# Cabin evacuation trainer with motion

**Who and why**
- Airline training centres need cabin crews to feel rough air, an impact and a skid, then evacuate a cabin that has stopped at a slant.
- Our launch customer wants the first unit in twelve months. We expect two units a year.

**What it is**
- A narrow-body cabin section, 3.95 m wide outside as on the aircraft, on a motion platform.
- At least 36 trainee seats and one instructor's seat.
- Two type III exits side by side on the right, each at least 508 x 914 mm clear, that open by hand without power.
- They lead onto a wing with at least 2 m to walk on. The hall supplies landing mats.

**Load and motion**
- 50 people, 4,500 kg, also when all stand on the wing.
- Each from the working height: up and down 400 mm, fore and aft 300 mm, pitch ±8°, roll ±10°.
- At least 0.4 m/s up and down. Sideways and turning motion aren't needed.

**Safety**
- At rest within 1 s of a stop command, and held without power.
- Down at the boarding bridge within 2 minutes, without mains.
- No single fault puts more than 3 g on the people.

**The hall**
- Indoors, on a concrete floor that takes M30 anchors.
- 15 x 10 m of floor for everything that moves and the operator's place; 7 m clear height.
- At most 21 t without people.
- The boarding bridge serves cabin floors 2.0 to 2.2 m high.
- 230 V, 16 A for controls and cabin. A plant room next door has 400 V and space for a separate power pack, which is outside this mass and budget.

**Cost**
- Build cost of 900,000 euros a unit, with no tooling that two units a year can't repay.

---

## What has to move

The base will take about 4.5 t: 37 m of heavy box section at 120 kg/m. Of the 21 t allowed, at most 16.5 t then moves. With 4.5 t of people that is 21 t, or 206 kN.

The worst static case is everybody on the wing. Their 44 kN acts about 3.08 m from the centre line, which makes 136 kNm of roll.

## Four motions, and what forbids the other two

| Choice | Option | Verdict |
|---|---|---|
| Platform | Six slanted legs | One more complete drive, for two motions nobody asked for and a wing that could swing sideways |
| | Upright lifts, one fore-and-aft drive, passive guides | Chosen |
| Lifts | Three | One pair takes all the roll: 206/4 + 136/2.4 = 108 kN each |
| | Four | 206/4 + 136/4.8 = 80 kN each; chosen |
| Drive | Electric screws | About 21 kW each (206 x 0.4 / 4), each with a brake and an emergency lowering drive |
| | Hydraulic cylinders | Shut valves hold them, a small valve lowers them; chosen |
| Guide | Telescopic column | Also needs a slide and a tilting head |
| | Folding knee link | Hinges alone allow all four motions; chosen |

The lifts stand 2.4 m apart across and 3.8 m apart lengthwise. The fifth cylinder slants aft at 32° on the centre line and plays the impact.

Two knee links have their hinges across the cabin and a roll joint on top. They forbid sway and yaw. Without them, lifts on ball joints would let the cabin fall sideways.

## One cylinder, five times

Bore 125, rod 80 and stroke 1,100 mm serve all five places, so there is one set of drawings and spares, apart from two valve cartridges and a tee on the surge cylinder.

| Motion | Needed | Available at 80 bar |
|---|---|---|
| Lift, crowd on the wing | 80 kN, and 7 more at the rear because the crowd stands 1.15 m behind the lifts' middle | 12,272 mm² x 8 MPa = 98 kN |
| Lift at 0.4 m/s | 52 kN | about 81 kN, after 14 bar lost in the valve |
| Surge, cabin 400 low and 300 aft | about 38 kN of pull, from the leaning lifts | 7,245 mm² x 8 MPa = 58 kN |

- **Buckling:** taken as a pinned rod over its full 2,877 mm, it holds π² x 210,000 x 2.0 million / 2,877² = 500 kN.
- **Barrel:** 300 bar puts about 124 MPa on the bore of the 160 mm tube. Four tie rods clamp cap and head, so nothing is welded to the honed tube.
- **End stops:** tapered spears on the piston throttle the oil over the last 50 mm.
- **Joints:** spherical bearings tilt 14°. The cylinders' pins all lie across the cabin, so only roll tilts them.

## When a valve sticks open

At the supply's 300 bar, four lifts would push 1,473 kN, seven times the loaded weight. A sealed plate under each valve reduces this to 80 bar, and a second limits the rod to about 540 mm/s.

A seat valve on each side of every piston shuts without power. Behind it, a relief valve limits the trapped oil to 100 bar. The surge cylinder's rod side gets 220 bar, because it alone keeps the cabin from toppling aft.

For lowering, battery-fed valves let the lifts sink at 20 mm/s. An accumulator draws in the surge rod at 11 mm/s.

## Getting down to the boarding bridge

Closed, a lift is 1,777 mm from pin to pin. On top of the base it would put the parked floor near 2.57 m, out of the bridge's reach. So each lift stands in a 400 mm slot between two base beams, its lower pin 171 mm above the hall floor.

With all five cylinders closed, the cabin is level, 474 mm below its working height, and its floor is at 2,106 mm. The links' arms are 1,250 mm long and fold to about 19° there, close to their limit of 18°. The lower arm's belly plate slopes to leave room for this.

I allow 40 kN of side load on a link in a ride, about 0.19 g on all that moves if one link takes it alone, and 120 kN in a runaway. The cheeks are 50 mm plate, because one cheek at a hinge takes it all.

## Cabin, wing and exits

Seven rows of six seats at 31 inches, and 38 beside the exits, fit a 6 m barrel. Tapered ends lead to the boarding door and a balcony. A glass-fibre shell would need large moulds for two units a year. Rolled aluminium hoops and sheet need none.

The wing stops 4.28 m from the centre line to fit the hall. Two 15 mm spars each bolt to a steel hanger with ten M20. With 50 people I estimate 27 kN on the worst bolt, against 41 kN at slip; this needs a load test.

Each hatch carries its own spring bolt and pull grip. During a ride a solenoid blocks the bolt; without power it lets go. The doors do the opposite: their bolts stay shut without power. Outside the boarding door is a drop.

## Made without tooling

| Pieces | Material | Process | What it asks of the shape |
|---|---|---|---|
| Base, floor frame | S355 box | sawn, welded | square ends |
| Links, lugs | S355 plate | plasma-cut, welded, line-bored | stock left in the bores |
| Barrel; rod | S355 tube; hardened hollow bar | honed; ground and chromed | no large threads |
| Piston, flanges | 42CrMo4 | turned, drilled | round, joined by cap screws |
| Head, manifold | C45 | turned; milled and cross-drilled | straight drillings with plugs |
| Bushes | phosphor bronze | turned | flange takes thrust |
| Hoops, wing-tip rails | 6063-T6 | rolled | one radius each |
| Skins, linings, ribs | 5052-H32 | laser-cut, rolled where curved | flat, cylindrical or conical |
| Spars | 6061-T6 | laser-cut | flat |
| Floor | plywood, 22 mm | sawn, routed | straight edges |
| Cabinet walls | DC01 | laser-cut, folded | open folds |

Seats, valves, bearings, sensors, locks and controllers are bought.

## Hoses that swing, cables that hang

The 1 inch hoses may bend to 300 mm. I lay them at 500 mm on the centre line: in free arches beside the lifts, and hanging between the nose beams for the surge cylinder. Steel pipes cross the base to the right-hand lifts, so no hose rubs on it. Cabin power and data hang in a loop under the tail.

The hoses' elbows are 50 mm tall. With 35 mm, some hoses would pass within about 11 mm of their manifold, and one that chafes through would spray oil at up to 300 bar and could injure people in the hall. The 15 mm more make that about 26 mm, and a hose's first leg swings with its barrel. The elbows reach 177 mm from a lift's axis, and 12° of roll leans them about 20 mm further: 197 mm, where the slot has 200. A runaway roll ends at 15.6° and leans them about 27 mm, to 204 mm: slot or elbows must be altered to clear that too.

## Assembly and service

1. Weld, bore and anchor the base; fit mains, pipes and links.
2. Build and pressure-test each cylinder on the bench, then screw its lower pin blocks to their mount on the base.
3. Lower the floor frame onto props, pin it to the links and screw the cylinders' upper pin blocks to it.
4. Lay the floor and fit the seats.
5. Lower the finished fuselage on, then add wing and cabinets.
6. Pipe, flush, wire and set the valves.

A cylinder comes out with its pin blocks, which are screwed to their mounts. With the surge cylinder out, nothing else keeps the cabin from toppling and crushing a mechanic. So safe service is missed as yet: before release it needs props, with seats on base and floor frame, that carry up to 16.5 t and hold the cabin fore and aft before any cylinder is unscrewed. The model doesn't have them. I still have to work out the pose in which they stand, the fore-and-aft push on them with a cylinder out, and seats that stay clear of links, hoses and cabin in a ride.

## Check against the brief

- **People:** 42 trainee seats and one instructor's: met. 50 people on the wing: a lift needs about 87 of its 98 kN with the cabin level and its own weight centred. The wing's own weight and a slant toward it add to this, and the 11 kN left aren't shown to cover them. The centre of gravity and the worst pose must be worked out before release; if they need more, the 80 bar setting must change, and the fault estimate with it. The cabin's real balance, slanted poses and the wing joint are then to be tested.
- **Cabin width:** 3.95 m, met. **Exits:** 510 x 986 mm clear, met on the drawing; the width has only 2 mm to spare and must be measured after welding. Hand opening is to be tested.
- **Wing:** about 2.27 m to walk on, met.
- **Travel:** −450/+650 mm heave, ±350 mm surge and ±12° roll, met. At 8° nose-down the front link folds to about its limit of 18°, so pitch is met without reserve there. About 10 mm lower its arms collide, yet a rod may stray 30 mm before the watchdog trips: the lower arm's belly plate has to be reshaped for more room.
- **Speed:** rated 0.5 m/s, met by calculation.
- **Stop within 1 s:** a 0.3 s ramp, to be tested. Seat valves hold without power: 12,272 mm² x 10 MPa = 123 kN a lift, against about 87 with the cabin level: met there; slanted poses depend on the balance above.
- **Lowering:** at most 1,100/11 = 100 s, to be tested.
- **Fault:** estimated at 2 g of the 3 allowed when one lift runs away, to be tested. The jolt when all seat valves shut at full speed is still to be calculated.
- **Space:** about 13.6 x 8.3 m and at most 6.4 m high in motion, met.
- **Mass:** planned at 19 t, though the pieces may add up to about 20 t of the 21 allowed; their masses must be summed before steel is ordered, and the unit is to be weighed.
- **Bridge:** 2,106 mm, met. **Anchors:** 33 mm holes take M30, met; their pull in an impact or runaway isn't yet worked out against the hall's concrete. **Supply:** 8 A of 16 A, met.
- **Cost:** not costed; quotes have to be set against the 900,000 euros. Five equal cylinders, stock sections, flat-cut sheet and bought equipment serve it.
- **First unit in twelve months:** not yet scheduled, for which suppliers' delivery times are needed; doing without moulds and dies helps.

Trade-offs I accept:
- The ranges can't all be combined; the controller must bar some corners.
- Five cylinders drive four motions, so their forces must be balanced in tuning.
- At full speed a valve passes 368 l/min, above its nominal 250. That costs 22 bar, and its maker has yet to be asked whether it may.
- The large weldments need a portable line borer.

Three things I don't accept: until the service props are worked out, no cylinder can be taken out safely; a runaway roll can drive the elbows against the slot; and a straying rod can make the front link's arms collide at 8° nose-down.

design.py (build123d, millimetres) builds the pieces and their assembly, and ends with product, the parts list, where each made piece names the folder of its shop programs. Its other words: bodies: what moves as one, the first standing still; joins: how the copies of a body hold; joints: a tree, each at 0 in the pose drawn; stops: copies that meet at the end of a range; loops: pins that close a linkage; springs: their two ends; cables: drawn only; order: each copy with the way it comes from, and how far; show: about six seconds of the product at work; stands: false if it is held, hung or bolted down; mounted: what a wall, door or bench holds; carries: the load of its use; yearly: how many are made in a year; spec: the ratings, loads, sizes and flows of such a product; drives: what moves each axis; tools: tool points with their payload. Part 1 of 7:

FILE: design.py
"""Airliner cabin crash simulator: a fuselage with one wing stub on five hydraulic cylinders and two knee links.

x runs across toward the wing, y forward from tail to nose, z up. The cabin heaves, pitches, rolls and surges.
"""
import math
from collections import defaultdict, namedtuple

from build123d import *


SIDES = (1, -1)
X, Y, Z = Vector(1, 0, 0), Vector(0, 1, 0), Vector(0, 0, 1)
UPRIGHT = (Align.CENTER, Align.CENTER, Align.MIN)

# ---------------------------------------------------------------- sizes: base
WALL = 10                                           # all heavy hollow sections
FOOT, FOOT_T, ANCHOR_D, ANCHOR_PITCH = 460, 20, 33, 390     # M30 floor anchors
BASE_W, BASE_H = 300, 500
BASE_Z, BASE_TOP = FOOT_T + BASE_H / 2, FOOT_T + BASE_H
BASE_TAIL, BASE_BEAM_L, BASE_NOSE_L = -2780, 5200, 3880
SLOT_IN, SLOT_OUT = 1000, 1400                      # the cylinders stand in a slot between two beams
GIRDER_X, OUTER_X = SLOT_IN - BASE_W / 2, SLOT_OUT + BASE_W / 2
BASE_INSIDE = SLOT_IN - BASE_W
END_PLATE_W, END_PLATE_T, WINDOW_D, WINDOW_Z = 1050, 20, 130, 200
GIRDER_FEET, OUTER_FEET, NOSE_FOOT = (-1600, 2100), (-1600, 1000), 5700     # every anchor hole is open from above
OUTRIGGER_L, OUTRIGGER_Y, VENT_D = 850, 1450, 8     # the front outrigger

# ---------------------------------------------------------------- sizes: pins and knee links
# Each hinge is bored in line after welding, with one bar through both of its bosses or lugs.
PIN_D, PIN_PLAY, LUG_T, LEAD_IN = 80, 0.06, 30, 1   # all pins H7/f7
CHEEK_T = 50                                        # cheeks and foot lugs: at each hinge one of them takes the whole side load, 40 kN in a ride and 120 kN in a runaway
KEEPER_T, KEEPER_W, KEEPER_PITCH, KEEPER_REACH = 8, 44, 40, 58
BOSS_D, BOSS_PROUD, BOSS_PLAY, BOSS_BEVEL = 150, 10, 0.4, 6     # welded into a cheek: a groove weld on the flush side, a fillet on the other
BOSS_L = CHEEK_T + BOSS_PROUD
BUSH_D, BUSH_PRESS, BUSH_FLANGE_D, BUSH_GAP, END_PLAY = 100, 0.09, 130, 10, 0.05
SHIM_T = 2.8                                        # each is ground to suit its welded fork, between 1 and 5
BUSH_BORE = PIN_D + 0.07                            # pressing it in closes it to the pin's nominal size
GREASE_OFF, GREASE_IN, GREASE_GROOVE = 29, 5, (82, 4)       # a nipple in each end of a pin feeds the groove of a bush
ARM_L, ARM_R, ARM_ANGLE = 1250, 120, 30
ARM_REACH, ARM_RISE = ARM_L * math.cos(math.radians(ARM_ANGLE)), ARM_L * math.sin(math.radians(ARM_ANGLE))
LOWER_W = 900
UPPER_W = LOWER_W - 2 * (CHEEK_T + BUSH_GAP)
YOKE_W = UPPER_W - 2 * (CHEEK_T + BUSH_GAP)
FOOT_W = LOWER_W + 2 * (CHEEK_T + BUSH_GAP)
# The lower arm takes the torsion and is closed: a box at its foot, and a wedge of back and belly plate toward the knee, which lets the link fold to 18 degrees.
# The upper arm is an open frame: a box at its head, a bright tube round the knee's shaft, and a back plate with two windows
ARM_BOX_WS, ARM_BOX_H, COVER_T, COVER_START, BELLY_START = {"Lower": 450, "Upper": 200}, 200, 10, 60, 130
KNEE_TUBE_D, KNEE_TUBE_WALL, ARM_WINDOW, ARM_WINDOW_AT, ARM_SPINE = 114.3, 8, (270, 620, 60), 490, 100
ARM_WS, ARM_ENDS = {"Lower": LOWER_W, "Upper": UPPER_W}, {"Lower": ARM_L - 110, "Upper": ARM_L - 230}       # ends count from the knee
KNEES = {"rear": -2160, "front": 2000}
FOOT_Z = 600
KNEE_Z, HEAD_Z = FOOT_Z + ARM_RISE, FOOT_Z + 2 * ARM_RISE
ROLL_RISE, ROLL_R, ROLL_LUG_W = 140, 90, 230        # universal joint
ROLL_Z = HEAD_Z + ROLL_RISE
YOKE_L, YOKE_H = 280, 200
FOOT_LUG_R, FOOT_LUG_OFF, FOOT_LUG_ROOT, FOOT_LUG_LAP = 100, 170, 190, 270
FOOT_LUG_RISE = FOOT_Z - BASE_TOP
# A limit sensor sees steel only while its hinge is within range: a lower arm's cheek, or the nose of a yoke plate
LIMIT_D, LIMIT_L, LIMIT_GAP, EAR_R, EAR_AT, EAR_ANGLE = 18, 90, 3, 28, 200, 28
ROLL_LIMIT, NOSE_AT, NOSE_R = 13, 130, 152

# ---------------------------------------------------------------- sizes: cylinder, along z from its lower pin
BORE, ROD_D, STROKE, BARREL_D = 125, 80, 1100, 160
RATED_BAR, ROD_SPEED = 300, 500
WORKING_BAR, RELIEF_BAR, PARKING_BAR = 80, 100, 130     # sealed settings of the reducing, relief and parking valves
SURGE_RELIEF_BAR = 220                              # on the surge cylinder's rod side, which alone keeps the cabin from toppling aft
LIFT_OUT, SURGE_OUT = 450, 480                      # strokes with the cabin level at its working height; on five closed cylinders it is parked, level, 474 lower and 290 ahead
EYE_R, EYE_T, EYE_NECK, EYE_NECK_W, EYE_PITCH, EYE_SINK = 105, 60, 115, 170, 130, 25
BALL_BORE, BALL_D, BALL_W, RACE_D, RACE_W = 80, 115, 75, 130, 50    # spherical plain bearing GEH 80 TXA, ISO 12240-1, PTFE lined; it tilts 14 degrees
RACE_SEAT_D = RACE_D - 0.04                         # N7
CLIP_GROOVE_D, CLIP_T, CLIP_GROOVE_W, RACE_SHOULDER_D = 134, 2.5, 2.6, 120
FORK, EYE_PIN_D = 140, 65                           # all pins lie across the cabin: surge and pitch turn the bearings, and only roll tilts them
SPACER_D, SPACER_NECK_D, SPACER_SPIGOT, SPACER_PLAY = 85, 71, 35, 0.05      # necked, so that an eye doesn't bind if a cylinder runs away
SPACER_L = (FORK - BALL_W) / 2                      # the blocks are pushed up to the spacers before their screws are tightened
BLOCK_T, BLOCK_L, BLOCK_R, BLOCK_RISE, BLOCK_SHOULDER, BLOCK_PITCH, BLOCK_SINK = 50, 280, 65, 60, 15, 220, 2
FORK_W = FORK + 2 * BLOCK_T
MOUNT_L, MOUNT_T, MOUNT_LAP, MOUNT_WINDOW = 400, 59.5, 50, (150, 220, 40)   # plate of 60, ground on one face
FOOT_FLANGE_D, FOOT_FLANGE_T, FOOT_PITCHES, FOOT_SINK, SENSOR_ROOM_D, SENSOR_FLOOR = 200, 54, (148, 60), 17, 60, 23
ROD_FLANGE_D, ROD_FLANGE_T, ROD_PILOT, BLEED_Z = 180, 50, 10, 22
FLANGE_D, FLAT, CAP_T, SPIGOT, CUSHION_FLOOR = 250, 105, 88, 20, 30
HEAD_T, HEAD_STEP, HEAD_BOSS_D, GALLERY = 140, 105, 135, (104, 5, 30)       # the gallery leads round the rod to the port: diameter, z, width
TIE_D, TIE_PCD, TIE_IN, TIE_OUT, TIE_THREAD = 24, 200, 33, 32, 60           # four tie rods of 150 kN each: nothing is welded to the honed tube
CUSHION_D, CUSHION_L, HEAD_SHOULDER = 90, 50, 36
SPEAR = ((1.5, 50), (0.35, 47), (0.15, 38), (0.1, 28), (0.1, 0))            # gap round a cushion's spear, and distance from the piston's face
PISTON_L, PISTON_D, PISTON_PILOT, PISTON_SINK, PROBE_BORE, MAGNET_ROOM_D, MAGNET_ROOM = 70, 124.2, 15, 50, 16, 34, 19
MAGNET_D, MAGNET_T, MAGNET_SPACER_T, MAGNET_PCD = 33, 8, 6, 24
ROD_L, ROD_PLAY, ROD_PCD = 1290, 0.1, 54            # f7 over 0.025 of hard chrome
# Lead-ins, depth and length. Rod, barrel and shafts are too long for the lathe: theirs are ground or countersunk, and the seals go on over an assembly cone
ROD_LEAD, BARREL_LEAD, SHAFT_LEAD = (0.4, 4), (2, 2), (0.3, 4)
GUIDE_T, PISTON_GUIDE_W, ROD_GUIDE_W, SEAL_W, WIPER_W = 1.5, 20, 25, 6.3, 6
PISTON_SEAL_D, ROD_SEAL_D, WIPER_D, HEAD_BORE = 109.5, 95, 88, 80.6         # ISO 7425 grooves
O_GROOVE_D, O_GROOVE_W, O_GROOVE_AT, BACK_UP_T = 116.6, 7.3, 6, 1.5         # O-ring 116 x 5 on both spigots, with a back-up ring on its dry side: squeezed 16%, it fills 80% of its room
O_RING_AT = O_GROOVE_AT + (BACK_UP_T + O_GROOVE_W) / 2
PILOT_GROOVE = (84.8, PISTON_L - 8, 4)              # O-ring 79 x 3 between piston and rod
PISTON_GUIDES, PISTON_SEAL_Z = (5, 45), 32
ROD_GUIDES, ROD_SEALS, WIPER_Z = (41, 71), (103, 117), 130
CAP_Z = EYE_NECK + FOOT_FLANGE_T
BARREL_Z, BARREL_L = CAP_Z + CAP_T, 2 * SPIGOT + PISTON_L + STROKE
BARREL_TOP = BARREL_Z + BARREL_L
CLOSED = BARREL_Z + SPIGOT + PISTON_L - PISTON_PILOT + ROD_L - ROD_PILOT + ROD_FLANGE_T + EYE_NECK      # from pin to pin
PORT_D, CAP_PORT_Z, HEAD_PORT_Z = 20, CAP_Z + CAP_T / 2, BARREL_TOP + GALLERY[1] + GALLERY[2] / 2
FACE_SEAL_D, ROD_FACE_SEAL_D, FACE_SEAL_DEPTH = 32.6, 24.6, 2.3             # seats of O-rings 26 x 3 and 18 x 3
LIFT_X, LIFT_YS = (SLOT_IN + SLOT_OUT) / 2, {"rear": -2200, "front": 1600}

# ---------------------------------------------------------------- sizes: valve block of a cylinder
MANIFOLD_X, MANIFOLD_T, MANIFOLD_H, CAVITY_ZS = (-105, 55), 130, 470, {"A": 50, "B": 405}
MANIFOLD_Z = CAP_PORT_Z - CAVITY_ZS["A"]
CAVITY = ((45, 58), (34, 72))                       # diameters and depths, ISO 7368 size 25
COVER_PITCH, CARTRIDGE_COVER, CARTRIDGE_COVER_T = 58, 85, 30
PILOT_OFF, PILOT_D, COVER_PIN = 33, 6, (29, 16)     # ports X, Y and Z2 and the locating pin of that face
VALVE_X, VALVE_Z, VALVE_PORT_D = -55.6, 185, 17.5   # origin of the valve face, ISO 4401-07; the valve takes its pilot oil from P and drains it to T inside
VALVE_PORTS = {"T": (14.3, 18.3), "P": (14.3, 50), "A": (55.6, 34.1), "B": (55.6, 65.9)}
VALVE_M10, VALVE_M6, VALVE_FOOT_T = ((0, 0), (0, 101.6), (69.9, 101.6), (69.9, 0)), ((-1.6, 34.1), (71.5, 50)), 43
VALVE_PINS, VALVE_FOOT, SANDWICH_T = ((0, 76.6), (69.9, 18.3)), (92, 152), 50
CHAMBER_DEPTH, GALLERY_D, TANK_X, LOWERING_Z = 100, 25, -74, 110            # depths count from the valve face
PORT_DEPTHS = {"T": 40, "P": CHAMBER_DEPTH, "A": 44, "B": 44}
CARTRIDGE_ROOM, CARTRIDGE_BORE = 54, (26, 72)       # cavity of a screw-in valve: how deep its tank room goes; the bore that its nose seals in
SPOT = 1                                            # screw-in ports to ISO 9974-1: the fitting's ED ring seals on a spot face of this depth, or on a ground face
PIPE_D, PIPE_WALL, PIPE_OFF = 30, 4, MANIFOLD_T - CHAMBER_DEPTH
UNION_SEAT, UNION_H, ANGLE_UNION, COUPLING_L = 25, 45, (50, 65), 65      # an elbow's height keeps its hose clear of the manifold, and its reach still fits a lift's slot
UNION_GRIP = UNION_H - UNION_SEAT                   # so far a tube goes into its nut
PORT_BLOCK, PORT_BLOCK_Z, PORT_BLOCK_PITCH = (80, 75, 65), 35, 56
PIPE_L = HEAD_PORT_Z - PORT_BLOCK_Z - MANIFOLD_Z - MANIFOLD_H - 2 * UNION_SEAT + SPOT
HUB, HUB_Y, HUB_Z, HUB_FIXINGS, HUB_GLAND_H, HUB_PLUG_L = (100, 200, 36), 65, 230, ((-35, 110), (35, -110)), 12, 50
TEE_H, TEE_REACH = 36, 40

# ---------------------------------------------------------------- sizes: oil mains and operator's desk
MAIN_D, MAIN_WALL, MAIN_START, MAIN_PITCH, MAIN_Z = 114.3, 12.5, -1420, 150, 95     # 1700 l/min run at 4.5 m/s
MAIN_LS, MAIN_XS = {"P": 4800, "T": 4650}, {"P": MAIN_PITCH / 2 - GIRDER_X, "T": -MAIN_PITCH / 2 - GIRDER_X}
OUTLET_D, OUTLET_H = 60, 90
OUTLET_TOP = BASE_TOP + MAIN_Z + OUTLET_H + UNION_H
OUTLET_YS = {"rear right lift": -770, "rear left lift": -920, "front right lift": 150, "front left lift": 350, "front surge": 3100, "parking": 2970}
CROSSINGS = ("rear right lift", "front right lift")     # a pair of steel cross pipes brings the oil over the base to the hoses of each
CROSS_PIPE_R, CROSS_PIPE_RISE, CROSS_PIPE_SLOPE, CROSS_PIPE_FLAT, CROSS_PIPE_Z, CROSS_PIPE_PITCH = 90, 150, 45, 450, 32, 50
CROSS_PIPE_SPAN, CROSS_CLAMP, CROSS_CLAMP_X = GIRDER_X + LIFT_X, (100, 30, 25), 940
ACCUMULATOR_D, ACCUMULATOR_L, ACCUMULATOR_Y, ACCUMULATOR_RISE, ACCUMULATOR_FEET, PAD = 220, 1000, 5100, 130, (600, 270), (80, 340, 20)
SAFETY_BLOCK, NIPPLE_H, COIL_L, NIPPLES = (130, 140, 160), 30, 70, {"P": (-30, 0), "T": (-30, -50), "line": (30, 40)}
PIPE_CLAMP, CLAMP_GAP, CLAMP_SINK, CLAMP_YS = (290, 60, 85), 2, 17, (-1120, -500, 1500, 2850)
DESK, DESK_POST_W, DESK_POST_L = (-3500, 5000), 150, 850       # a metre outside all that the cabin sweeps
BOX, BOX_WALL, BOX_FLOOR, LID_T, BOX_PLATE_T = (310, 900, 175), 5, 10, 5, 12
BOX_FIXINGS, BOX_SLOT, LID_FIXINGS = (240, 930), 4, (284, 874)
BOX_ENTRY_YS, BOX_ENTRY_Z = (*range(-330, 331, 60), -390, 390), 140
BOX_UNITS = {"Power supply": -365, "Backup supply": -225, "Axis controller": -65, "Safety relay": 65, "Breaker strip": 165}
BOX_CONTROLS = {"Stop button": (-90, 50), "Reset button": (-90, -60), "Lowering switch": (-90, -200), "Main switch": (-90, 190), "Intercom": (-90, -330)}
BOARD, BOARD_T, BOARD_FIXINGS, BOARD_Y, BOARD_Z = (160, 100), 1.6, (150, 90), 330, 22
BOX_EARTH, LID_EARTH, DESK_EARTH, MAST_EARTH_Z = (115, 260), (90, 260), (0, 466), 120
LOOP_X, LOOP_PITCH, MAST_Y, MAST_L, CLEAT = 500, 120, -2700, 500, (160, 30, 30)     # the cabin's cables hang from this cleat to the struts under the tail
UNIT_L, UNIT_PITCH, UNIT_FLANGE_T, BUTTON_HOLE = 200, 220, 3, 22.5

# ---------------------------------------------------------------- sizes: floor frame and floor
FLOOR_Z, FLOOR_T = 2580, 22
JOIST_W, JOIST_H, JOIST_WALL = 80, 100, 6
JOIST_TOP = FLOOR_Z - FLOOR_T
BEAM_W, BEAM_H, CROSS_W = 200, 300, 300
BEAM_TOP = JOIST_TOP - JOIST_H
BEAM_Z, BEAM_BOTTOM = BEAM_TOP - BEAM_H / 2, BEAM_TOP - BEAM_H
FRAME_TAIL, MAIN_BEAM_L, SIDE_BEAM_L, SIDE_CAP = -6520, 5720, 5950, (360, 300, 10)
FRAME_INSIDE = SLOT_IN - BEAM_W
TIE_YS, END_CROSS_YS = (-3500, -500, 2050), (-6340, -3950, 4740)
LIFT_CROSS_YS = (-2700, LIFT_YS["front"])           # the rear one backs the wing's hanger, and the rear knee swings up ahead of it
SURGE_BEAM_Y, SURGE_LUG_RISE = 3450, 220            # the third front cylinder plays the impact
SURGE_TOP = Vector(0, SURGE_BEAM_Y + CROSS_W / 2 + FOOT_LUG_OFF, BEAM_BOTTOM - SURGE_LUG_RISE)
SURGE_FOOT = Vector(0, SURGE_TOP.Y + math.sqrt((CLOSED + SURGE_OUT) ** 2 - (SURGE_TOP.Z - BASE_TOP - SURGE_LUG_RISE) ** 2), BASE_TOP + SURGE_LUG_RISE)
LIFT_TOP = BEAM_TOP - BLOCK_RISE
LIFT_Z = LIFT_TOP - CLOSED - LIFT_OUT
LONG_JOIST, NOSE_JOIST_L, TAIL_JOIST_L, SHORT_JOIST = 3720, 2900, 2620, 1940
PLAIN_JOIST_YS, SHORT_JOIST_YS = (-3085, 1340), (-6460, -6140, 4065)
PANEL_L, FLOOR_START, AISLE_W, STRIP_W, TRACK_W = 1950, -3735, 1110, 545, 40
FLOOR_END, SEAM_JOIST_YS = FLOOR_START + 3 * PANEL_L, (FLOOR_START + PANEL_L, FLOOR_START + 2 * PANEL_L)
FLOOR_SCREW_ENDS, FLOOR_SCREW_SIDE = (18, 23), 50   # every panel is bonded and screwed to its joists: from its aft and fore end, and from its sides
TRACK_XS = (AISLE_W / 2 + TRACK_W / 2, AISLE_W / 2 + STRIP_W + 1.5 * TRACK_W)
TRACK_SCREW_OFF = 20                                # on the hoops' joists, so that the ends of a track are held down too
TAIL_WEDGE = ((1100, 0), (1270, 160), (915, 1030), (425, PANEL_L))      # their outer edges pass a hoop, then follow the cones
NOSE_WEDGE = ((1100, 0), (1275, 160), (1055, 975), (745, PANEL_L))
NOSE_PANEL = (820, 2600, 21.5)                      # depth, width, mitre
WOOFER_X, WOOFER_YS, WOOFER_FEET = 855, {"tail": -4435, "nose": 3125}, (340, 650)       # each is bolted through the floor to two joists
CONE_JOIST_YS = {cone: (y - WOOFER_FEET[1] / 2, y + WOOFER_FEET[1] / 2) for cone, y in WOOFER_YS.items()}
TRACK_PITCH, SCALLOP_D = 25.4, 19.9                 # aircraft seat track, ISO 7166
SEAT_YS = [FLOOR_START + k * TRACK_PITCH for k in (8, 39, 70, 101, 139, 177, 208)]      # rows at 31 inches, and 38 at the exits: passages of 340
CREW_SPOT, CREW_FEET, CREW_RUNNER_T = (-700, 4505), (360, 350), 6          # the instructor sits beside the door and faces the cabin
CONSOLE, CONSOLE_TOP, CONSOLE_T, CONSOLE_CONTROLS = (130, 260, 80), (320, 200, 660), 3, {"Stop button": 60, "Intercom": -60}
FASCIA_T, PLATFORM_L, DECK_T, BALCONY_W, BALCONY_L = 4, 770, 5, 1000, 190
FASCIA_H, TAIL_FASCIA_H, TAIL_FASCIA_L = JOIST_TOP - BEAM_BOTTOM, 378, 2026
DECK_Z, DECK_TONGUE_W, DECK_EARTH = JOIST_TOP + DECK_T, 1500, (720, -5880)
STRUT_D, STRUT_WALL, STRUT_START, STRUT_SLANT = 60, 3, (-4400, 2175), 23       # two tubes slant down under the tail and lead power and data into the hanging loop
STRUT_XS, STRUT_LS, GUSSET_T, GUSSET_SEAM = {"Long strut": 365, "Short strut": 630}, {"Long strut": 760, "Short strut": 320}, 6, (20, 260)
CONDUIT_D, CONDUIT_YS, CONDUIT_Z, CONDUIT_CLIPS = 80, (-2750, -550), 2390, (-2650, -2560, -900)

# ---------------------------------------------------------------- sizes: fuselage
RADIUS, AXIS_Z, SKIN_T, LINING_T, FIT_UP = 1975, 3150, 3, 1.5, 0.1
EDGE_BREAK, HAND_D = 0.3, 125                       # cut edges are broken, also in openings that take a hand
HOOP_D, HOOP_W, HOOP_WALL = 90, 50, 3
HOOP_R = RADIUS - SKIN_T - FIT_UP - HOOP_D / 2
HOOP_ARC, LEG_ARCS, HOOP_BOLT, SLEEVE_D, SLEEVE_WALL = 111, (17, 11), (1819, 2515), 25, 6
JOIST_SLEEVE_D, PACKER, PACKER_T = 40, 60, 8        # a bolt floats 8 each way in its joist, and a packer of 2 to 15 fills the gap to the hoop
LONG_BAY, SHORT_BAY, FIRST_HOOP = 1425, 850, -3800
BAYS = (LONG_BAY, LONG_BAY, SHORT_BAY, SHORT_BAY, LONG_BAY)
HOOP_YS = [FIRST_HOOP + sum(BAYS[:k]) for k in range(len(BAYS) + 1)]
END_RADIUS, END_AXIS_Z, END_HOOP_ARC, END_BOLT = 1460, 3600, 141, (914, 2520)
TAIL_HOOP, NOSE_HOOP = -5725, 4925
SKIN_ARC, SKIN_EDGE_Z, SEAM, CONE_STEP = 72, 2540, 2, 10
GORES, GORE_GAP = {"crown": (0, 43), "side": (43, 81), "flank": (81, 140)}, 0.003     # degrees from the crown
STRINGER, STRINGER_WALL, STRINGER_ANGLES = 40, 3, (-106, -36, 36, 106)
LINING_R, LINING_GAP, LINING_EDGE_Z = HOOP_R - HOOP_D / 2 - FIT_UP, 6, FLOOR_Z + 5
RACK_ANGLES, RACK_W, RACK_LIP, RACK_T, RACK_END_T = (24, 55), 640, 90, 2, 3
CHORD, CHORD_L, CHORD_OFF, SILL_OFF = 40, 1880, 1100, 1030
EXIT_W, EXIT_H, EXIT_R, EXIT_ANGLE = 510, 1006, 90, 77        # type III exit: 508 x 914 clear at least
EXIT_RING_H, EXIT_DEPTH, EXIT_T, EXIT_LINING = 1260, 1800, 4, ((47, 58), (96, 107))
HATCH_LAP, HATCH_T = 25, 6
REVEAL, HATCH_SKIN_W, HATCH_SKIN_T, KEY_HOLE_D = 121, 490, 2, 14      # a hatch's skin follows the fuselage, at the foot of the reveal
HATCH_RIB_L, HATCH_RIB_T, HATCH_RIB_OFF = 860, 3, 218
HATCH_REST, HATCH_PLAY, LATCH_W, LATCH_H, LATCH_PITCH = (24, 14, 4, 400), 0.6, 44, 50, 110
PULL_IN, CATCH_W, CATCH_ZS, CATCH_IN, CATCH_THROW = 90, 30, (16, 32), 12, 15        # a hatch's own bolt; heights count from the hatch's inner face
BOLT_SPRING_D, BOLT_SPRING_WIRE, BOLT_SPRING_L, BOLT_SPRING_FREE = 12, 1.2, 50, 65      # 1 N/mm: 15 N with the bolt thrown, six times its weight
FOAM_W, FOAM_T, FOAM_FITTED = 15, 6, 4              # it presses the hatch against rest and latch
LATCH_UP = EXIT_H / 2 + HATCH_LAP + HATCH_PLAY + LATCH_W / 2
TUBE_D, TUBE_WALL, TUBE_L, TUBE_START, TUBE_X, TUBE_Z = 220, 3, 4175, -5550, 1020, 5070
SADDLE_YS, SADDLE_W, SADDLE_T = (-3700, -2300, -880, 2100), 160, 6
BAND_YS, BAND_W, BAND_T, BAND_ARC = (-2920, -1870, -820), 50, 4, 359
ELBOW_D, ELBOW_RUN, ELBOW_R, ELBOW_DROP, ELBOW_SPLAY, ELBOW_HOLE, TUBE_CAP_T = 110, 550, 330, 230, 16, 130, 3
ELBOW_Y = TUBE_START + 2 * TUBE_L + TUBE_CAP_T
DOOR_W, DOOR_H, DOOR_T, DOORWAY_W, NOSE_WALL_T, NOSE_BUTTON = 880, 2060, 5, 840, 3, (650, 300)    # boarding door
HINGE_L, HINGE_D = 1800, 20
DOOR_BAR, STILE_L, STILE_X, DOOR_GRIP_X, THRESHOLD = (30, CHORD), 1900, -350, -280, (60, 30, 900)
LOCK, LOCK_PITCH, LOCK_ZS, STRIKER = (26, 250, 48), 270, (-500, 500), (38, 180, 10)
BOLT_D, BOLT_THROW, BOLT_PLAY, TONGUE = 14, 16, 1, (10, 60, 44)
BULKHEAD_Y, BULKHEAD_POST_SIZE, BULKHEAD_POST_X = -5400, (60, 40, 2200), 535       # a partition shuts the tail behind the balcony, with a door like the boarding door
BULKHEAD_LEAD_ZS, SILL, SILL_SCREW_XS = (2660, 4570), (90, 10, 900), (-330, 0, 330)

# ---------------------------------------------------------------- sizes: tail platform
CABINET, CABINET_T, CABINET_END_T, CABINET_LIP, CABINET_Y = (450, 720, 1800), 2, 6, 26, -6150
CABINET_PANEL = 230                                 # the forward wall folds round into a fixed panel beside the cover
COVER_W = CABINET[1] - CABINET_PANEL + CABINET_LIP
PLINTH_W, PLINTH_H, PLINTH_WALL, PLINTH_PITCH, PLINTH_SCREWS = 100, 150, 6, 300, 600
COVER_SCREW_ZS, CABINET_BUTTON, GROMMET_D = (-700, 0, 700), (330, 580), 50
CHASSIS, CHASSIS_T, CHASSIS_ZS, CABINET_EARTH_Y = (600, 30, 1500), 3, (-600, -300, 0, 300, 600), 200
POST, POST_WALL, BALCONY_POST_L, RAIL_D, RAIL_WALL = 45, 3, 1250, 36, 3
BALCONY_RAIL_ZS, TOE_BOARD_H, BALCONY_RETURN = (250, 570, 890, 1220), 150, 190

# ---------------------------------------------------------------- sizes: wing
WING_ROOT, WING_TIP, WING_R, WING_TOP, DIHEDRAL, WING_T = 1880, 4280, 13000, 2425, 5.5, 5
WING_CREST_Y, TRAILING_Y, LEADING_YS = -100, -4100, (1720, 650)
WING_STRIP_ARC, TRAILING_H, BELLY_RISE = 6.4, 50, 0.017
KEEL_DIHEDRAL, KEEL_INCIDENCE, LOWER_SKIN_T, SKIRT_LAP = 2.4, 0.5, 2, 20       # the lower skin hangs below the tip rib, and rises to both edges
PLUG_WELD_D, PLUG_WELD_PITCH = 10, 430
SPAR_YS, SPAR_T, HANGER_BOTTOM, SPAR_TAB_X, SPAR_TAB_TOP = {"rear": -2780, "front": -200}, 15, 1780, 1375, 2135       # the rear hanger clears the leaning lift
WING_BOLTS, HANGER_T = [(x, z) for x in range(1420, 1821, 100) for z in (1825, 2090)], 20       # on bare faces; 50 people on the wing put 27 kN on a bolt, which slips at 41
RIB_PITCH, RIB_T, TIP_SPLICE_Y, TIP_LUG, SEAM_BAR_H, SEAM_BAR_PLAY = 795, 6, -1500, (-2050, 540, 170), 80, 0.2
RIB_XS = [WING_TIP - RIB_T - k * RIB_PITCH for k in (3, 2, 1)]
LEADING_T, STAY_H, STAY_GAP = 12, 150, 3            # they take the moment of a push on the rails
WING_POST, WING_POST_WALL, TIP_POST_L, TIP_POST_YS, TIP_RAIL_HS = 55, 6, 1150, range(-3600, 601, 1050), (300, 630, 960)
FRONT_POST_L, FRONT_POST_AT, FRONT_RAIL_Z, FRONT_RAIL_H, FRONT_RAIL_AT = 1500, (120, 1180, 2160), 3590, 660, (90, 2400)
RAIL_BEND_R, PLUG_L, PLUG_T, PLUG_RIB = 110, 14, 3, 0.2

# ---------------------------------------------------------------- sizes: hoses and cables
HOSE_D, SMALL_HOSE_D, AXIS_CABLE_D, TRUNK_D, CORD_D, LEAD_D, SENSOR_D, BEND_RATIO = 38, 16, 12, 10, 8, 6, 5, 3.2
Hose = namedtuple("Hose", "d radius name")          # radius: of its centre line, as it is laid
HOSE = Hose(HOSE_D, 500, "spiral hose SAE 100R13 DN 25, 350 bar, least bend radius 300, with crimped 30 S swivel ends")
SMALL_HOSE = Hose(SMALL_HOSE_D, 110, "braided hose EN 857 2SC DN 8, 350 bar, least bend radius 85, with crimped swivel ends")
ARCH_ZS = {"P": 1450, "T": 1380}                    # crowns of the free arches at each lift
SURGE_HOSE_DIPS, SURGE_HOSE_AIM = {"P": 40, "T": 50}, 48        # elbows of the surge hoses: swivelled down from the barrel's axis, and inward from the mains'
SURGE_HOSE_LEGS = (250, 380)                        # from manifold and main to the first corner
SURGE_HOSE_SAGS = {"P": ((-140, 4450, 540), (-160, 3950, 540)), "T": ((-150, 4450, 430), (-260, 3950, 430))}        # corners at the bottom of their loops

# ---------------------------------------------------------------- holes
COARSE = {3: 0.5, 4: 0.7, 5: 0.8, 6: 1, 8: 1.25, 10: 1.5, 12: 1.75, 16: 2, 20: 2.5, 24: 3}
TAP_DRILL = {3: 2.5, 4: 3.3, 5: 4.2, 6: 5, 8: 6.8, 10: 8.5, 12: 10.2, 16: 14, 24: 21}
CLEAR = {3: 3.4, 4: 4.5, 5: 5.5, 6: 6.6, 8: 9, 10: 11, 12: 13.5, 16: 17.5, 20: 22, 24: 26}
CLINCH_D, EARTH_D, EARTH_L = 6.4, 5, 16             # shanks of a self-clinching nut and stud M5
WASHERS = {12: (13, 24, 2.5), 20: (21, 37, 3), 24: (25, 44, 4)}
COUNTERBORE = {16: 26, 24: 40}
SUNK_HEAD_D, WOOD_HEAD_D = 13.44, 12                # ISO 10642 M6, and a wood screw of 6
PORTS = {14: (1.5, 13, 26), 27: (2, 18, 34), 33: (2, 20, 49)}       # pitch, length of thread, spot face
Drilling = namedtuple("Drilling", "at along d depth tap pitch thread pointed countersink", defaults=(0, 0, 0, False, 0))     # depth: to the drill's point


def plain(at, along, d, depth):
    return Drilling(Vector(at), Vector(along), d, depth)


def through(at, along, d, thickness):
    return plain(at, along, d, thickness + 0.3 * d + 1)


def countersunk(at, along, thickness, head=SUNK_HEAD_D):
    return through(at, along, CLEAR[6], thickness)._replace(countersink=head)


def tapped(at, along, m, thread):
    return Drilling(Vector(at), Vector(along), TAP_DRILL[m], thread + 2 * COARSE[m] + 0.3 * m, m, COARSE[m], thread)


def tapped_through(at, along, m, thickness):
    return tapped(at, along, m, thickness + 2 * COARSE[m])


def oil_port(at, along, m=33, depth=0, sink=SPOT):
    """A fine thread, with a spot face if it is sunk; its tap drill may go on to a depth."""
    pitch, thread, spot_face = PORTS[m]
    port = Drilling(Vector(at), Vector(along), m - pitch, depth or sink + thread + 4 * pitch, m, pitch, sink + thread, not sink)
    return [plain(at, along, spot_face, sink), port] if sink else [port]


def counterbored(spots, along, m, sink, thickness):
    return [hole for at in spots for hole in (plain(at, along, COUNTERBORE[m], sink), through(at, along, CLEAR[m], thickness))]


def gauge_port(at, along):
    return Drilling(Vector(at), Vector(along), 11.8, 20, 13.16, 1.337, 14)


def drill(holes):
    """Sinks the holes into the part that is being built. The mill's drills over 25 have a flat end."""
    for hole in holes:
        point = 0.3 * hole.d if hole.d <= 25 or hole.pointed else 0
        with Locations(Plane(hole.at, z_dir=hole.along)):
            Cylinder(hole.d / 2, hole.depth - point, align=UPRIGHT, mode=Mode.SUBTRACT)
            if hole.tap:
                Cylinder(hole.tap / 2, hole.thread, align=UPRIGHT, mode=Mode.SUBTRACT)
            if hole.countersink:
                Cone(hole.countersink / 2, 0, hole.countersink / 2, align=UPRIGHT, mode=Mode.SUBTRACT)
            if point:
                with Locations((0, 0, hole.depth - point)):
                    Cone(hole.d / 2, 0, point, align=UPRIGHT, mode=Mode.SUBTRACT)


# ---------------------------------------------------------------- small geometry
def frame(origin, x=X, z=Z):
    return Plane(Vector(origin), x_dir=x, z_dir=z).location


def polar(radius, angle):
    return radius * math.cos(math.radians(angle)), radius * math.sin(math.radians(angle))


def bolt_circle(diameter, count, first=0):
    return [polar(diameter / 2, first + 360 * k / count) for k in range(count)]


def corners(width, length):
    return [(i * width / 2, j * length / 2) for i in SIDES for j in SIDES]


def tangent(point, radius, side):
    """Where a line from the point touches a circle about the origin."""
    return polar(radius, math.degrees(math.atan2(point[1], point[0]) + side * math.acos(radius / math.hypot(*point))))


def outline(*points, plane=Plane.XY):
    """A face through the points; a point in a list of its own is the middle of an arc."""
    with BuildSketch(plane) as sketch:
        with BuildLine():
            for k, point in enumerate(points):
                after, second = points[(k + 1) % len(points)], points[(k + 2) % len(points)]
                if isinstance(after, list):
                    ThreePointArc(point, after[0], second)
                elif not isinstance(point, list):
                    Line(point, after)
        make_face()
    return sketch.sketch


def turn(profile):
    """Revolves a list of (radius, z) about Z."""
    revolve(outline(*profile, plane=Plane.XZ), Axis.Z)


def ring(inner_d, outer_d, z, width, mode=Mode.ADD):
    a, b = inner_d / 2, outer_d / 2
    revolve(outline((a, z), (b, z), (b, z + width), (a, z + width), plane=Plane.XZ), Axis.Z, mode=mode)


def block(xs, ys, zs, mode=Mode.ADD):
    with Locations((min(xs), min(ys), min(zs))):
        Box(*(max(v) - min(v) for v in (xs, ys, zs)), align=Align.MIN, mode=mode)


def boss(diameter, z, height, mode=Mode.ADD):
    with Locations((0, 0, z)):
        Cylinder(diameter / 2, height, align=UPRIGHT, mode=mode)


def hexagon(across_flats, z, height, mode=Mode.ADD):
    extrude(outline(*bolt_circle(across_flats / math.cos(math.radians(30)), 6), plane=Plane.XY.offset(z)), height, dir=Z, mode=mode)


def seat(diameter, thickness):
    """A bored hole at the origin, with a lead-in on top."""
    r = diameter / 2
    revolve(outline((0, 0), (r, 0), (r, thickness - LEAD_IN), (r + LEAD_IN, thickness), (0, thickness), plane=Plane.XZ), Axis.Z, mode=Mode.SUBTRACT)


# ---------------------------------------------------------------- families of pieces
Bar = namedtuple("Bar", "w h wall length holes", defaults=((),))       # h = None: a round tube of diameter w; wall = None: solid
Fold = namedtuple("Fold", "w lip t length lips holes", defaults=(2, ()))
Ring = namedtuple("Ring", "y radius z lean", defaults=(0, 0))          # about Y; lean: how far its crown stands ahead of its centre
Shell = namedtuple("Shell", "start end angles t")                      # rolled between two rings


def hollow_section(w, h, wall, plane=Plane.XY):
    with BuildSketch(plane) as sketch:
        if not wall:
            Rectangle(w, h)
        elif h:
            RectangleRounded(w, h, 2 * wall)
            RectangleRounded(w - 2 * wall, h - 2 * wall, wall, mode=Mode.SUBTRACT)
        else:
            Circle(w / 2)
            Circle(w / 2 - wall, mode=Mode.SUBTRACT)
    return sketch.sketch


def sawn(bar):
    """A length of section along Z."""
    with BuildPart() as piece:
        extrude(hollow_section(bar.w, bar.h, bar.wall), bar.length)
        drill(bar.holes)
    return piece.part


def vented(w, h, wall, length):
    """A section that is welded shut at both ends has a vent in its underside."""
    return Bar(w, h, wall, length, [through((0, -h / 2, length / 2), Y, VENT_D, wall)])


def rolled(bar, radius):
    """A section rolled about Z from +X; its length is the angle."""
    with BuildPart() as piece:
        revolve(hollow_section(bar.w, bar.h, bar.wall, Plane((radius, 0, 0), x_dir=X, z_dir=-Y)), Axis.Z, bar.length)
        drill(bar.holes)
    return piece.part


def plate(shape, thickness, cuts=(), holes=()):
    """A flat piece on z = 0. cuts: (x, y, diameter) of holes that are cut with the outline."""
    with BuildPart() as piece:
        extrude(shape, thickness, dir=Z)
        for x, y, d in cuts:
            with Locations((x, y)):
                Cylinder(d / 2, thickness, align=UPRIGHT, mode=Mode.SUBTRACT)
        drill(holes)
    return piece.part


def dressed(blank):
    """Sheet or plate whose cut edges a hand can meet: outline and windows are broken by hand on both faces, before welding."""
    with BuildPart() as piece:
        add(blank)
        faces = piece.faces().sort_by(SortBy.AREA)[-2:]
        rims = [face.outer_wire() for face in faces] + [wire for face in faces for wire in face.inner_wires() if wire.length > math.pi * HAND_D]
        chamfer([edge for wire in rims for edge in wire.edges()], EDGE_BREAK)
    return piece.part


def oblong(w, h, radius=0):
    with BuildSketch() as sketch:
        RectangleRounded(w, h, radius) if radius else Rectangle(w, h)
    return sketch.sketch


def bend_radius(thickness):
    return 1.5 * thickness


def folded(fold):
    """A web on y = 0 with a lip toward +Y at x = w / 2, or at both sides, along Z."""
    r, wide = bend_radius(fold.t), fold.w * (3 - fold.lips)
    with BuildPart() as piece:
        with BuildSketch():
            with Locations(((fold.w - wide) / 2, fold.lip)):
                RectangleRounded(wide, 2 * fold.lip, r + fold.t)
                RectangleRounded(wide - 2 * fold.t, 2 * (fold.lip - fold.t), r, mode=Mode.SUBTRACT)
            Rectangle(fold.w, fold.lip, align=(Align.CENTER, Align.MIN), mode=Mode.INTERSECT)
        extrude(amount=fold.length)
        cut_faces = piece.faces().filter_by(Axis.Z) + piece.faces().filter_by(lambda face: math.isclose(face.area, fold.t * fold.length, rel_tol=1e-6))
        chamfer(Compound(cut_faces).edges(), EDGE_BREAK)
        drill(fold.holes)
    return piece.part


def on_ring(circle, angle):
    """A point on a ring about Y; the angle counts from the crown toward +X."""
    up, across = polar(circle.radius, angle)
    return Vector(across, circle.y + circle.lean * up / circle.radius, circle.z + up)


def radial(angle):
    return on_ring(Ring(0, 1), angle)


def skin(shell, *cut_outs):
    """Sheet that is rolled from ring to ring; the rings lie on its outer face."""
    first, last = shell.angles
    middle = (first + last) / 2
    arcs = [Edge.make_three_point_arc(*(on_ring(circle, a) for a in (first, middle, last))) for circle in (shell.start, shell.end)]
    if shell.start.radius == shell.end.radius:
        face = Face.extrude(arcs[0], arcs[1] @ 0 - arcs[0] @ 0)
    else:
        face = Face.make_surface_from_curves(*arcs)
    outward = face.normal_at().dot(radial(middle)) > 0
    for cut_out in cut_outs:
        face = (face - cut_out).faces()[0]
    with BuildPart() as piece:
        add(Solid.thicken(face, -shell.t if outward else shell.t))
    return piece.part


# ================================================================ base
BASE_BEAM = vented(BASE_W, BASE_H, WALL, BASE_BEAM_L)
BASE_NOSE_BEAM = vented(BASE_W, BASE_H, WALL, BASE_NOSE_L)
BASE_CROSS_BEAM = vented(BASE_W, BASE_H, WALL, 2 * BASE_INSIDE)
OUTRIGGER = vented(BASE_W, BASE_H, WALL, OUTRIGGER_L)
KEEPER_HOLES = {LUG_T: tapped_through((KEEPER_REACH, 0, LUG_T), -Z, 12, LUG_T), **{t: tapped((KEEPER_REACH, 0, t), -Z, 12, 22) for t in (CHEEK_T, BOSS_L)}}


def make_foot_plate():
    return plate(oblong(FOOT, FOOT, 20), FOOT_T, [(x, y, ANCHOR_D) for x, y in corners(ANCHOR_PITCH, ANCHOR_PITCH)])


def make_base_beam():
    return sawn(BASE_BEAM)


def make_base_nose_beam():
    return sawn(BASE_NOSE_BEAM)


def make_base_cross_beam():
    return sawn(BASE_CROSS_BEAM)


def make_outrigger():
    return sawn(OUTRIGGER)


def make_base_end_plate():
    """Ties the two beams beside a slot; its window looks at the cylinder's foot."""
    return plate(oblong(END_PLATE_W, BASE_H), END_PLATE_T, [(LIFT_X - BASE_INSIDE - END_PLATE_W / 2, WINDOW_Z - BASE_Z, WINDOW_D)])


def make_beam_cap():
    return plate(oblong(BASE_W, BASE_H, 2 * WALL), WALL)


def tooling_holes(thickness, *spots):
    return [through((x, y, thickness), -Z, CLEAR[6], thickness) for x, y in spots]      # they hold a wide plate on the mill


def limit_hole(spot, thickness):
    return through((*spot, thickness), -Z, LIMIT_D - 1, thickness + 3)._replace(tap=LIMIT_D, pitch=1, thread=thickness + 2)


EAR = polar(EAR_AT, 180 - EAR_ANGLE)
FOOT_LUG_TOOLING = tooling_holes(CHEEK_T, (-72, 0), (0, 72), (130, -FOOT_LUG_RISE - 90), (280, 45 - FOOT_LUG_RISE))
YOKE_TOOLING = tooling_holes(LUG_T, (-130, -20), (130, -20), (-130, -180), (130, -180))
FOOT_LIMIT_HOLE, ROLL_LIMIT_HOLE = limit_hole(EAR, CHEEK_T), limit_hole((NOSE_AT, 0), LUG_T)


def lug(shape, bore=PIN_D, holes=(), thickness=LUG_T):
    """Heavy plate with a bore at the origin. Where a pin is fast in it, it takes the keeper's screw."""
    with BuildPart() as piece:
        extrude(shape, thickness, dir=Z)
        seat(bore, thickness)
        drill([KEEPER_HOLES[thickness]] * (bore != BUSH_D) + list(holes))
    return piece.part


def hook(rise):
    """Where a lug hooks round the edge of a cross beam, from heel to toe."""
    toe = FOOT_LUG_OFF + FOOT_LUG_LAP
    return [(FOOT_LUG_OFF, -rise - FOOT_LUG_ROOT), (FOOT_LUG_OFF, -rise), (toe, -rise), (toe, 40 - rise)]


def make_foot_lug():
    """Its ear holds a limit sensor beside the lower arm."""
    edge = hook(FOOT_LUG_RISE)
    with BuildSketch() as shape:
        add(outline(*edge, tangent(edge[-1], FOOT_LUG_R, 1), [(-FOOT_LUG_R, 0)], tangent(edge[0], FOOT_LUG_R, -1)))
        SlotCenterPoint(Vector(EAR) / 2, EAR, 2 * EAR_R)
    return lug(shape.sketch, PIN_D, [*FOOT_LUG_TOOLING, FOOT_LIMIT_HOLE], CHEEK_T)


def make_surge_lug():
    """Two of them carry a mount square to the surge cylinder, whose pin lies at the origin."""
    slant, land = math.degrees(math.atan2(SURGE_TOP.Z - SURGE_FOOT.Z, SURGE_FOOT.Y - SURGE_TOP.Y)), 20
    near, far, half = BLOCK_RISE - land, BLOCK_RISE + MOUNT_T + land, MOUNT_L / 2 + land
    beside = [tuple(Vector(back, across).rotate(Axis.Z, -slant))[:2] for back, across in ((far, half), (near, half), (near, -half), (far, -half))]
    return plate(outline(*hook(SURGE_LUG_RISE), *beside), LUG_T)


BLOCK_SCREWS = corners(FORK + BLOCK_T, BLOCK_PITCH)
MOUNT_W, MOUNT_HOLES = SLOT_OUT - SLOT_IN, [tapped_through((x, y, MOUNT_T), -Z, 24, MOUNT_T) for x, y in BLOCK_SCREWS]
BLOCK_HOLES = [*counterbored([(side * BLOCK_PITCH / 2, BLOCK_SHOULDER, BLOCK_T / 2) for side in SIDES], -Y, 24, BLOCK_SINK, BLOCK_SHOULDER + BLOCK_RISE),
               tapped((KEEPER_REACH, 0, BLOCK_T), -Z, 12, 22)]


def mount(width):
    """Carries two pin blocks; the eye dips into its window."""
    with BuildSketch() as shape:
        Rectangle(width, MOUNT_L)
        RectangleRounded(*MOUNT_WINDOW, mode=Mode.SUBTRACT)
    return plate(shape.sketch, MOUNT_T, holes=MOUNT_HOLES)


def make_mount():
    return mount(MOUNT_W)


def make_top_mount():
    return mount(MOUNT_W + 2 * MOUNT_LAP)


def block_outline(rise=BLOCK_RISE):
    half, crown = BLOCK_L / 2, math.sqrt(BLOCK_R ** 2 - BLOCK_SHOULDER ** 2)
    return outline((-half, -rise), (half, -rise), (half, BLOCK_SHOULDER), (crown, BLOCK_SHOULDER), [(0, BLOCK_R)], (-crown, BLOCK_SHOULDER), (-half, BLOCK_SHOULDER))


def make_pin_block():
    """Two of them line up on a cylinder's pin, and are then screwed to a mount."""
    with BuildPart() as piece:
        extrude(block_outline(), BLOCK_T, dir=Z)
        seat(EYE_PIN_D, BLOCK_T)
        drill(BLOCK_HOLES)
    return piece.part


# ================================================================ knee links
LOWER_ARM_BOX, UPPER_ARM_BOX = (vented(ARM_BOX_WS[kind], ARM_BOX_H, WALL, width - 2 * CHEEK_T) for kind, width in ARM_WS.items())
KNEE_TUBE = Bar(KNEE_TUBE_D, None, KNEE_TUBE_WALL, UPPER_W - 2 * BOSS_L)

SHAFTS = {"foot": (FOOT_W, CHEEK_T), "knee": (LOWER_W + 2 * BOSS_PROUD, BOSS_L), "head": (UPPER_W + 2 * BOSS_PROUD, BOSS_L)}       # length, and that of its seat at each end
ROLL_W = CROSS_W + 2 * LUG_T
BUSH_L = LUG_T + BUSH_GAP - SHIM_T - END_PLAY
BUSH_OUTSIDE = [(BUSH_D / 2 - 0.5, 0), ((BUSH_D + BUSH_PRESS) / 2, 2), ((BUSH_D + BUSH_PRESS) / 2, LUG_T), (BUSH_FLANGE_D / 2, LUG_T), (BUSH_FLANGE_D / 2, BUSH_L)]
BUSH_INSIDE = [(BUSH_BORE / 2 + LEAD_IN, 0), (BUSH_BORE / 2, LEAD_IN), (BUSH_BORE / 2, BUSH_L - LEAD_IN), (BUSH_BORE / 2 + LEAD_IN, BUSH_L)]
BUSH_GROOVE = (GREASE_GROOVE[0], LUG_T - GREASE_IN - GREASE_GROOVE[1] / 2, GREASE_GROOVE[1])


def make_cheek():
    """An arm's side, in one piece from hinge to hinge."""
    with BuildSketch() as shape:
        SlotCenterPoint((ARM_L / 2, 0), (0, 0), 2 * ARM_R)
    return plate(shape.sketch, CHEEK_T, [(x, 0, BOSS_D + BOSS_PLAY) for x in (0, ARM_L)])


BOSS_OUTSIDE = [(BOSS_D / 2 - BOSS_BEVEL, 0), (BOSS_D / 2, BOSS_BEVEL), (BOSS_D / 2, BOSS_L - LEAD_IN), (BOSS_D / 2 - LEAD_IN, BOSS_L)]


def hinge_boss(bore, holes=()):
    """Its thrust face lies on z = 0."""
    with BuildPart() as piece:
        turn(BOSS_OUTSIDE + led_in(bore / 2, BOSS_L, 1, LEAD_IN, LEAD_IN)[::-1])
        drill(holes)
    return piece.part


def make_pin_boss():
    return hinge_boss(PIN_D, [KEEPER_HOLES[BOSS_L]])


def make_bush_boss():
    return hinge_boss(BUSH_D)


def make_knee_tube():
    """It shares the side load between both cheeks of an upper arm."""
    return sawn(KNEE_TUBE)


def make_lower_arm_box():
    return sawn(LOWER_ARM_BOX)


def make_upper_arm_box():
    return sawn(UPPER_ARM_BOX)


def arm_back(kind):
    return oblong(ARM_WS[kind] - CHEEK_T, ARM_ENDS[kind] - COVER_START)


def make_lower_arm_plate():
    return plate(arm_back("Lower"), COVER_T)


def make_upper_arm_plate():
    with BuildSketch() as shape:
        add(arm_back("Upper"))
        with Locations(*((side * (ARM_SPINE + ARM_WINDOW[0]) / 2, ARM_WINDOW_AT - (COVER_START + ARM_ENDS["Upper"]) / 2) for side in SIDES)):
            RectangleRounded(*ARM_WINDOW, mode=Mode.SUBTRACT)
    return plate(shape.sketch, COVER_T)


def belly_run():
    """Length and slope of the belly plate: it runs from under the back plate, and is tangent to the round corner of the box."""
    corner = 2 * WALL
    along, down = ARM_ENDS["Lower"] - ARM_BOX_WS["Lower"] + corner - BELLY_START, ARM_BOX_H - corner - FIT_UP
    reach = math.hypot(along, down)
    return round(reach), math.degrees(math.atan2(down, along) + math.asin((corner + FIT_UP) / reach))


def make_lower_arm_belly():
    return plate(oblong(LOWER_W - 2 * CHEEK_T, belly_run()[0]), COVER_T, [(0, 0, COVER_T)])        # the hole vents the wedge


def make_yoke_side():
    return lug(oblong(YOKE_L, YOKE_H), BUSH_D)


def make_yoke_plate():
    half, low, high = YOKE_W / 2 - LUG_T, -ROLL_RISE - YOKE_H / 2 + 20, -ROLL_RISE + YOKE_H / 2 - 20
    with BuildSketch() as shape:
        add(outline((-half, low), (half, low), (half, high), tangent((half, high), ROLL_R, 1), [(0, ROLL_R)], tangent((-half, high), ROLL_R, -1), (-half, high)))
        add(outline((0, 0), polar(NOSE_R, 90 - ROLL_LIMIT), polar(NOSE_R, 90 + ROLL_LIMIT)))
    return lug(shape.sketch, BUSH_D, YOKE_TOOLING)


def make_roll_lug():
    low, high, half = BEAM_BOTTOM - ROLL_Z, BEAM_TOP - 3 * WALL - ROLL_Z, ROLL_LUG_W / 2
    return lug(outline((low, -half), (high, -half), (high, half), (low, half), tangent((low, half), ROLL_R, 1), [(-ROLL_R, 0)],
                       tangent((low, -half), ROLL_R, -1)), PIN_D, [ROLL_LIMIT_HOLE])


def make_bush():
    with BuildPart() as piece:
        turn(BUSH_OUTSIDE + BUSH_INSIDE[::-1])
        boss(*BUSH_GROOVE, Mode.SUBTRACT)
    return piece.part


def make_thrust_shim():
    return band(PIN_D + 1, BUSH_FLANGE_D, SHIM_T)


def pin_size(diameter):
    return diameter - PIN_PLAY


def pin_outside(diameter, length):
    r = pin_size(diameter) / 2
    return [(r - 1.5, 0), (r, 4), (r, length - LEAD_IN), (r - LEAD_IN, length)]


def pin_holes(diameter, length, fork_t=LUG_T):
    """For the keeper; a pin that runs in bushes also has a grease way from each end, tapped M8 x 1."""
    holes, groove = [tapped((side * KEEPER_PITCH / 2, 0, length), -Z, 12, 22) for side in SIDES], fork_t + BUSH_GAP + GREASE_IN
    for end, way in ((Vector(), Z), (Z * length, -Z)) if diameter == PIN_D else ():
        holes += [Drilling(end + Y * GREASE_OFF, way, 7, groove + 5, 8, 1, 9), plain(end + way * groove + Y * PIN_D / 2, -Y, 4, PIN_D / 2 - GREASE_OFF + 1)]
    return holes


def pin(diameter, length):
    with BuildPart() as piece:
        turn([(0, 0), *pin_outside(diameter, length), (0, length)])
        drill(pin_holes(diameter, length))
    return piece.part


def shaft_outside(length):
    r, (depth, lead) = pin_size(PIN_D) / 2, SHAFT_LEAD
    return [(r - depth, 0), (r, lead), (r, length)]


def shaft(length, fork_t):
    with BuildPart() as piece:
        turn([(0, 0), *shaft_outside(length), (0, length)])
        drill(pin_holes(PIN_D, length, fork_t))
    return piece.part


def make_cylinder_pin():
    """Hardened to 42 HRC: the cylinder's full push bends it to 450 MPa."""
    return pin(EYE_PIN_D, FORK_W)


def make_roll_pin():
    return pin(PIN_D, ROLL_W)


def make_foot_shaft():
    return shaft(*SHAFTS["foot"])


def make_knee_shaft():
    return shaft(*SHAFTS["knee"])


def make_head_shaft():
    return shaft(*SHAFTS["head"])


KEEPER_XS = (-KEEPER_PITCH / 2, KEEPER_PITCH / 2, KEEPER_REACH)


def make_keeper():
    """Screwed to the pin's end and to the lug: the pin neither turns nor walks."""
    with BuildSketch() as shape:
        with Locations(((KEEPER_XS[0] + KEEPER_XS[-1]) / 2, 0)):
            SlotCenterToCenter(KEEPER_XS[-1] - KEEPER_XS[0], KEEPER_W)
    return plate(shape.sketch, KEEPER_T, [(x, 0, CLEAR[12]) for x in KEEPER_XS])


# ================================================================ cylinder, the inside
# Rod, piston, flanges and eyes are drawn together by cap screws 12.9, four M16 or two M24 at a joint: 460 kN of preload against a pull of 217 kN.
# The rod is too long for the lathe to cut one large thread on it
FOOT_SCREWS, ROD_SCREWS, TIE_RODS = corners(*FOOT_PITCHES), bolt_circle(ROD_PCD, 4, 45), bolt_circle(TIE_PCD, 4, 45)
EYE_SCREWS = [side * EYE_PITCH / 2 for side in SIDES]
EYE_THREADS = [tapped((x, EYE_NECK, 0), -Y, 24, 41) for x in EYE_SCREWS]
ROD_THREADS = [tapped((x, y, z), way, 16, 30) for z, way in ((0, Z), (ROD_L, -Z)) for x, y in ROD_SCREWS]
SPACER_R = (BALL_BORE - SPACER_PLAY) / 2
SPACER_OUTSIDE = [(SPACER_R - LEAD_IN, -SPACER_SPIGOT), (SPACER_R, LEAD_IN - SPACER_SPIGOT), (SPACER_R, 0), (SPACER_D / 2, 0), (SPACER_D / 2, 1),
                  (SPACER_NECK_D / 2, 1 + (SPACER_D - SPACER_NECK_D) / 2), (SPACER_NECK_D / 2, SPACER_L)]
SPACER_INSIDE = [(EYE_PIN_D / 2 + 0.5, -SPACER_SPIGOT), (EYE_PIN_D / 2, 0.5 - SPACER_SPIGOT), (EYE_PIN_D / 2, SPACER_L - 0.5), (EYE_PIN_D / 2 + 0.5, SPACER_L)]


def rim(diameter, thickness):
    return [(diameter / 2 - 2, 0), (diameter / 2, 2), (diameter / 2, thickness)]


def led_in(radius, length, way, depth, lead):
    """A running face with a lead-in at each end. way: 1 in a bore, -1 on a rod."""
    return [(radius + way * depth, 0), (radius, lead), (radius, length - lead), (radius + way * depth, length)]


FOOT_FLANGE_OUTSIDE, GLAND_AT = rim(FOOT_FLANGE_D, FOOT_FLANGE_T), Vector(FOOT_FLANGE_D / 2, 0, 40)
FOOT_FLANGE_HOLES = [*counterbored([(x, y, 0) for x, y in FOOT_SCREWS], Z, 16, FOOT_SINK, FOOT_FLANGE_T),
                     *counterbored([(0, y, FOOT_FLANGE_T) for y in EYE_SCREWS], -Z, 24, EYE_SINK, FOOT_FLANGE_T),
                     through(GLAND_AT, -X, 10.5, (FOOT_FLANGE_D - SENSOR_ROOM_D) / 2)._replace(tap=12, pitch=1.5, thread=12)]      # gland M12 x 1.5
ROD_FLANGE_OUTSIDE, BLEED_AT, BLEED_SINK = rim(ROD_FLANGE_D, ROD_FLANGE_T), Vector(ROD_FLANGE_D / 2, 0, BLEED_Z), 2
ROD_FLANGE_INSIDE = [(ROD_D / 2 + LEAD_IN, 0), (ROD_D / 2, LEAD_IN), (ROD_D / 2, ROD_PILOT), (ROD_FACE_SEAL_D / 2, ROD_PILOT), (ROD_FACE_SEAL_D / 2, ROD_PILOT + FACE_SEAL_DEPTH)]
BLEED_BORE = plain((0, 0, 0), Z, PROBE_BORE, BLEED_Z + 9)
ROD_FLANGE_HOLES = [*counterbored([(x, y, ROD_FLANGE_T) for x, y in ROD_SCREWS], -Z, 16, FOOT_SINK, ROD_FLANGE_T - ROD_PILOT),
                    *counterbored([(0, y, 0) for y in EYE_SCREWS], Z, 24, EYE_SINK, ROD_FLANGE_T)]
BLEED_HOLES = [*oil_port(BLEED_AT, -X, 14, sink=BLEED_SINK), plain(BLEED_AT, -X, 9, ROD_FLANGE_D / 2 - 2)]
SPIGOT_R = BORE / 2 - 0.05
SPIGOT_OUTSIDE = [(SPIGOT_R, 0), (SPIGOT_R, SPIGOT - 3), (SPIGOT_R - 1, SPIGOT)]        # from the barrel's end inward
CAP_OUTSIDE = [*rim(FLANGE_D, CAP_T), *((r, CAP_T + z) for r, z in SPIGOT_OUTSIDE)]
CAP_INSIDE = [(CUSHION_D / 2, CUSHION_FLOOR), (CUSHION_D / 2, CAP_T + SPIGOT - LEAD_IN), (CUSHION_D / 2 + LEAD_IN, CAP_T + SPIGOT)]
SENSOR_PORT = Drilling(Vector(), Z, 16.5, CUSHION_FLOOR + 9, 18, 1.5, CUSHION_FLOOR + 3)
SENSOR_CONE = [(9.9, 0), (9.26, 2.4), (8.25, 3.4)]  # housing of the transducer's O-ring, ISO 6149-1 M18 x 1.5
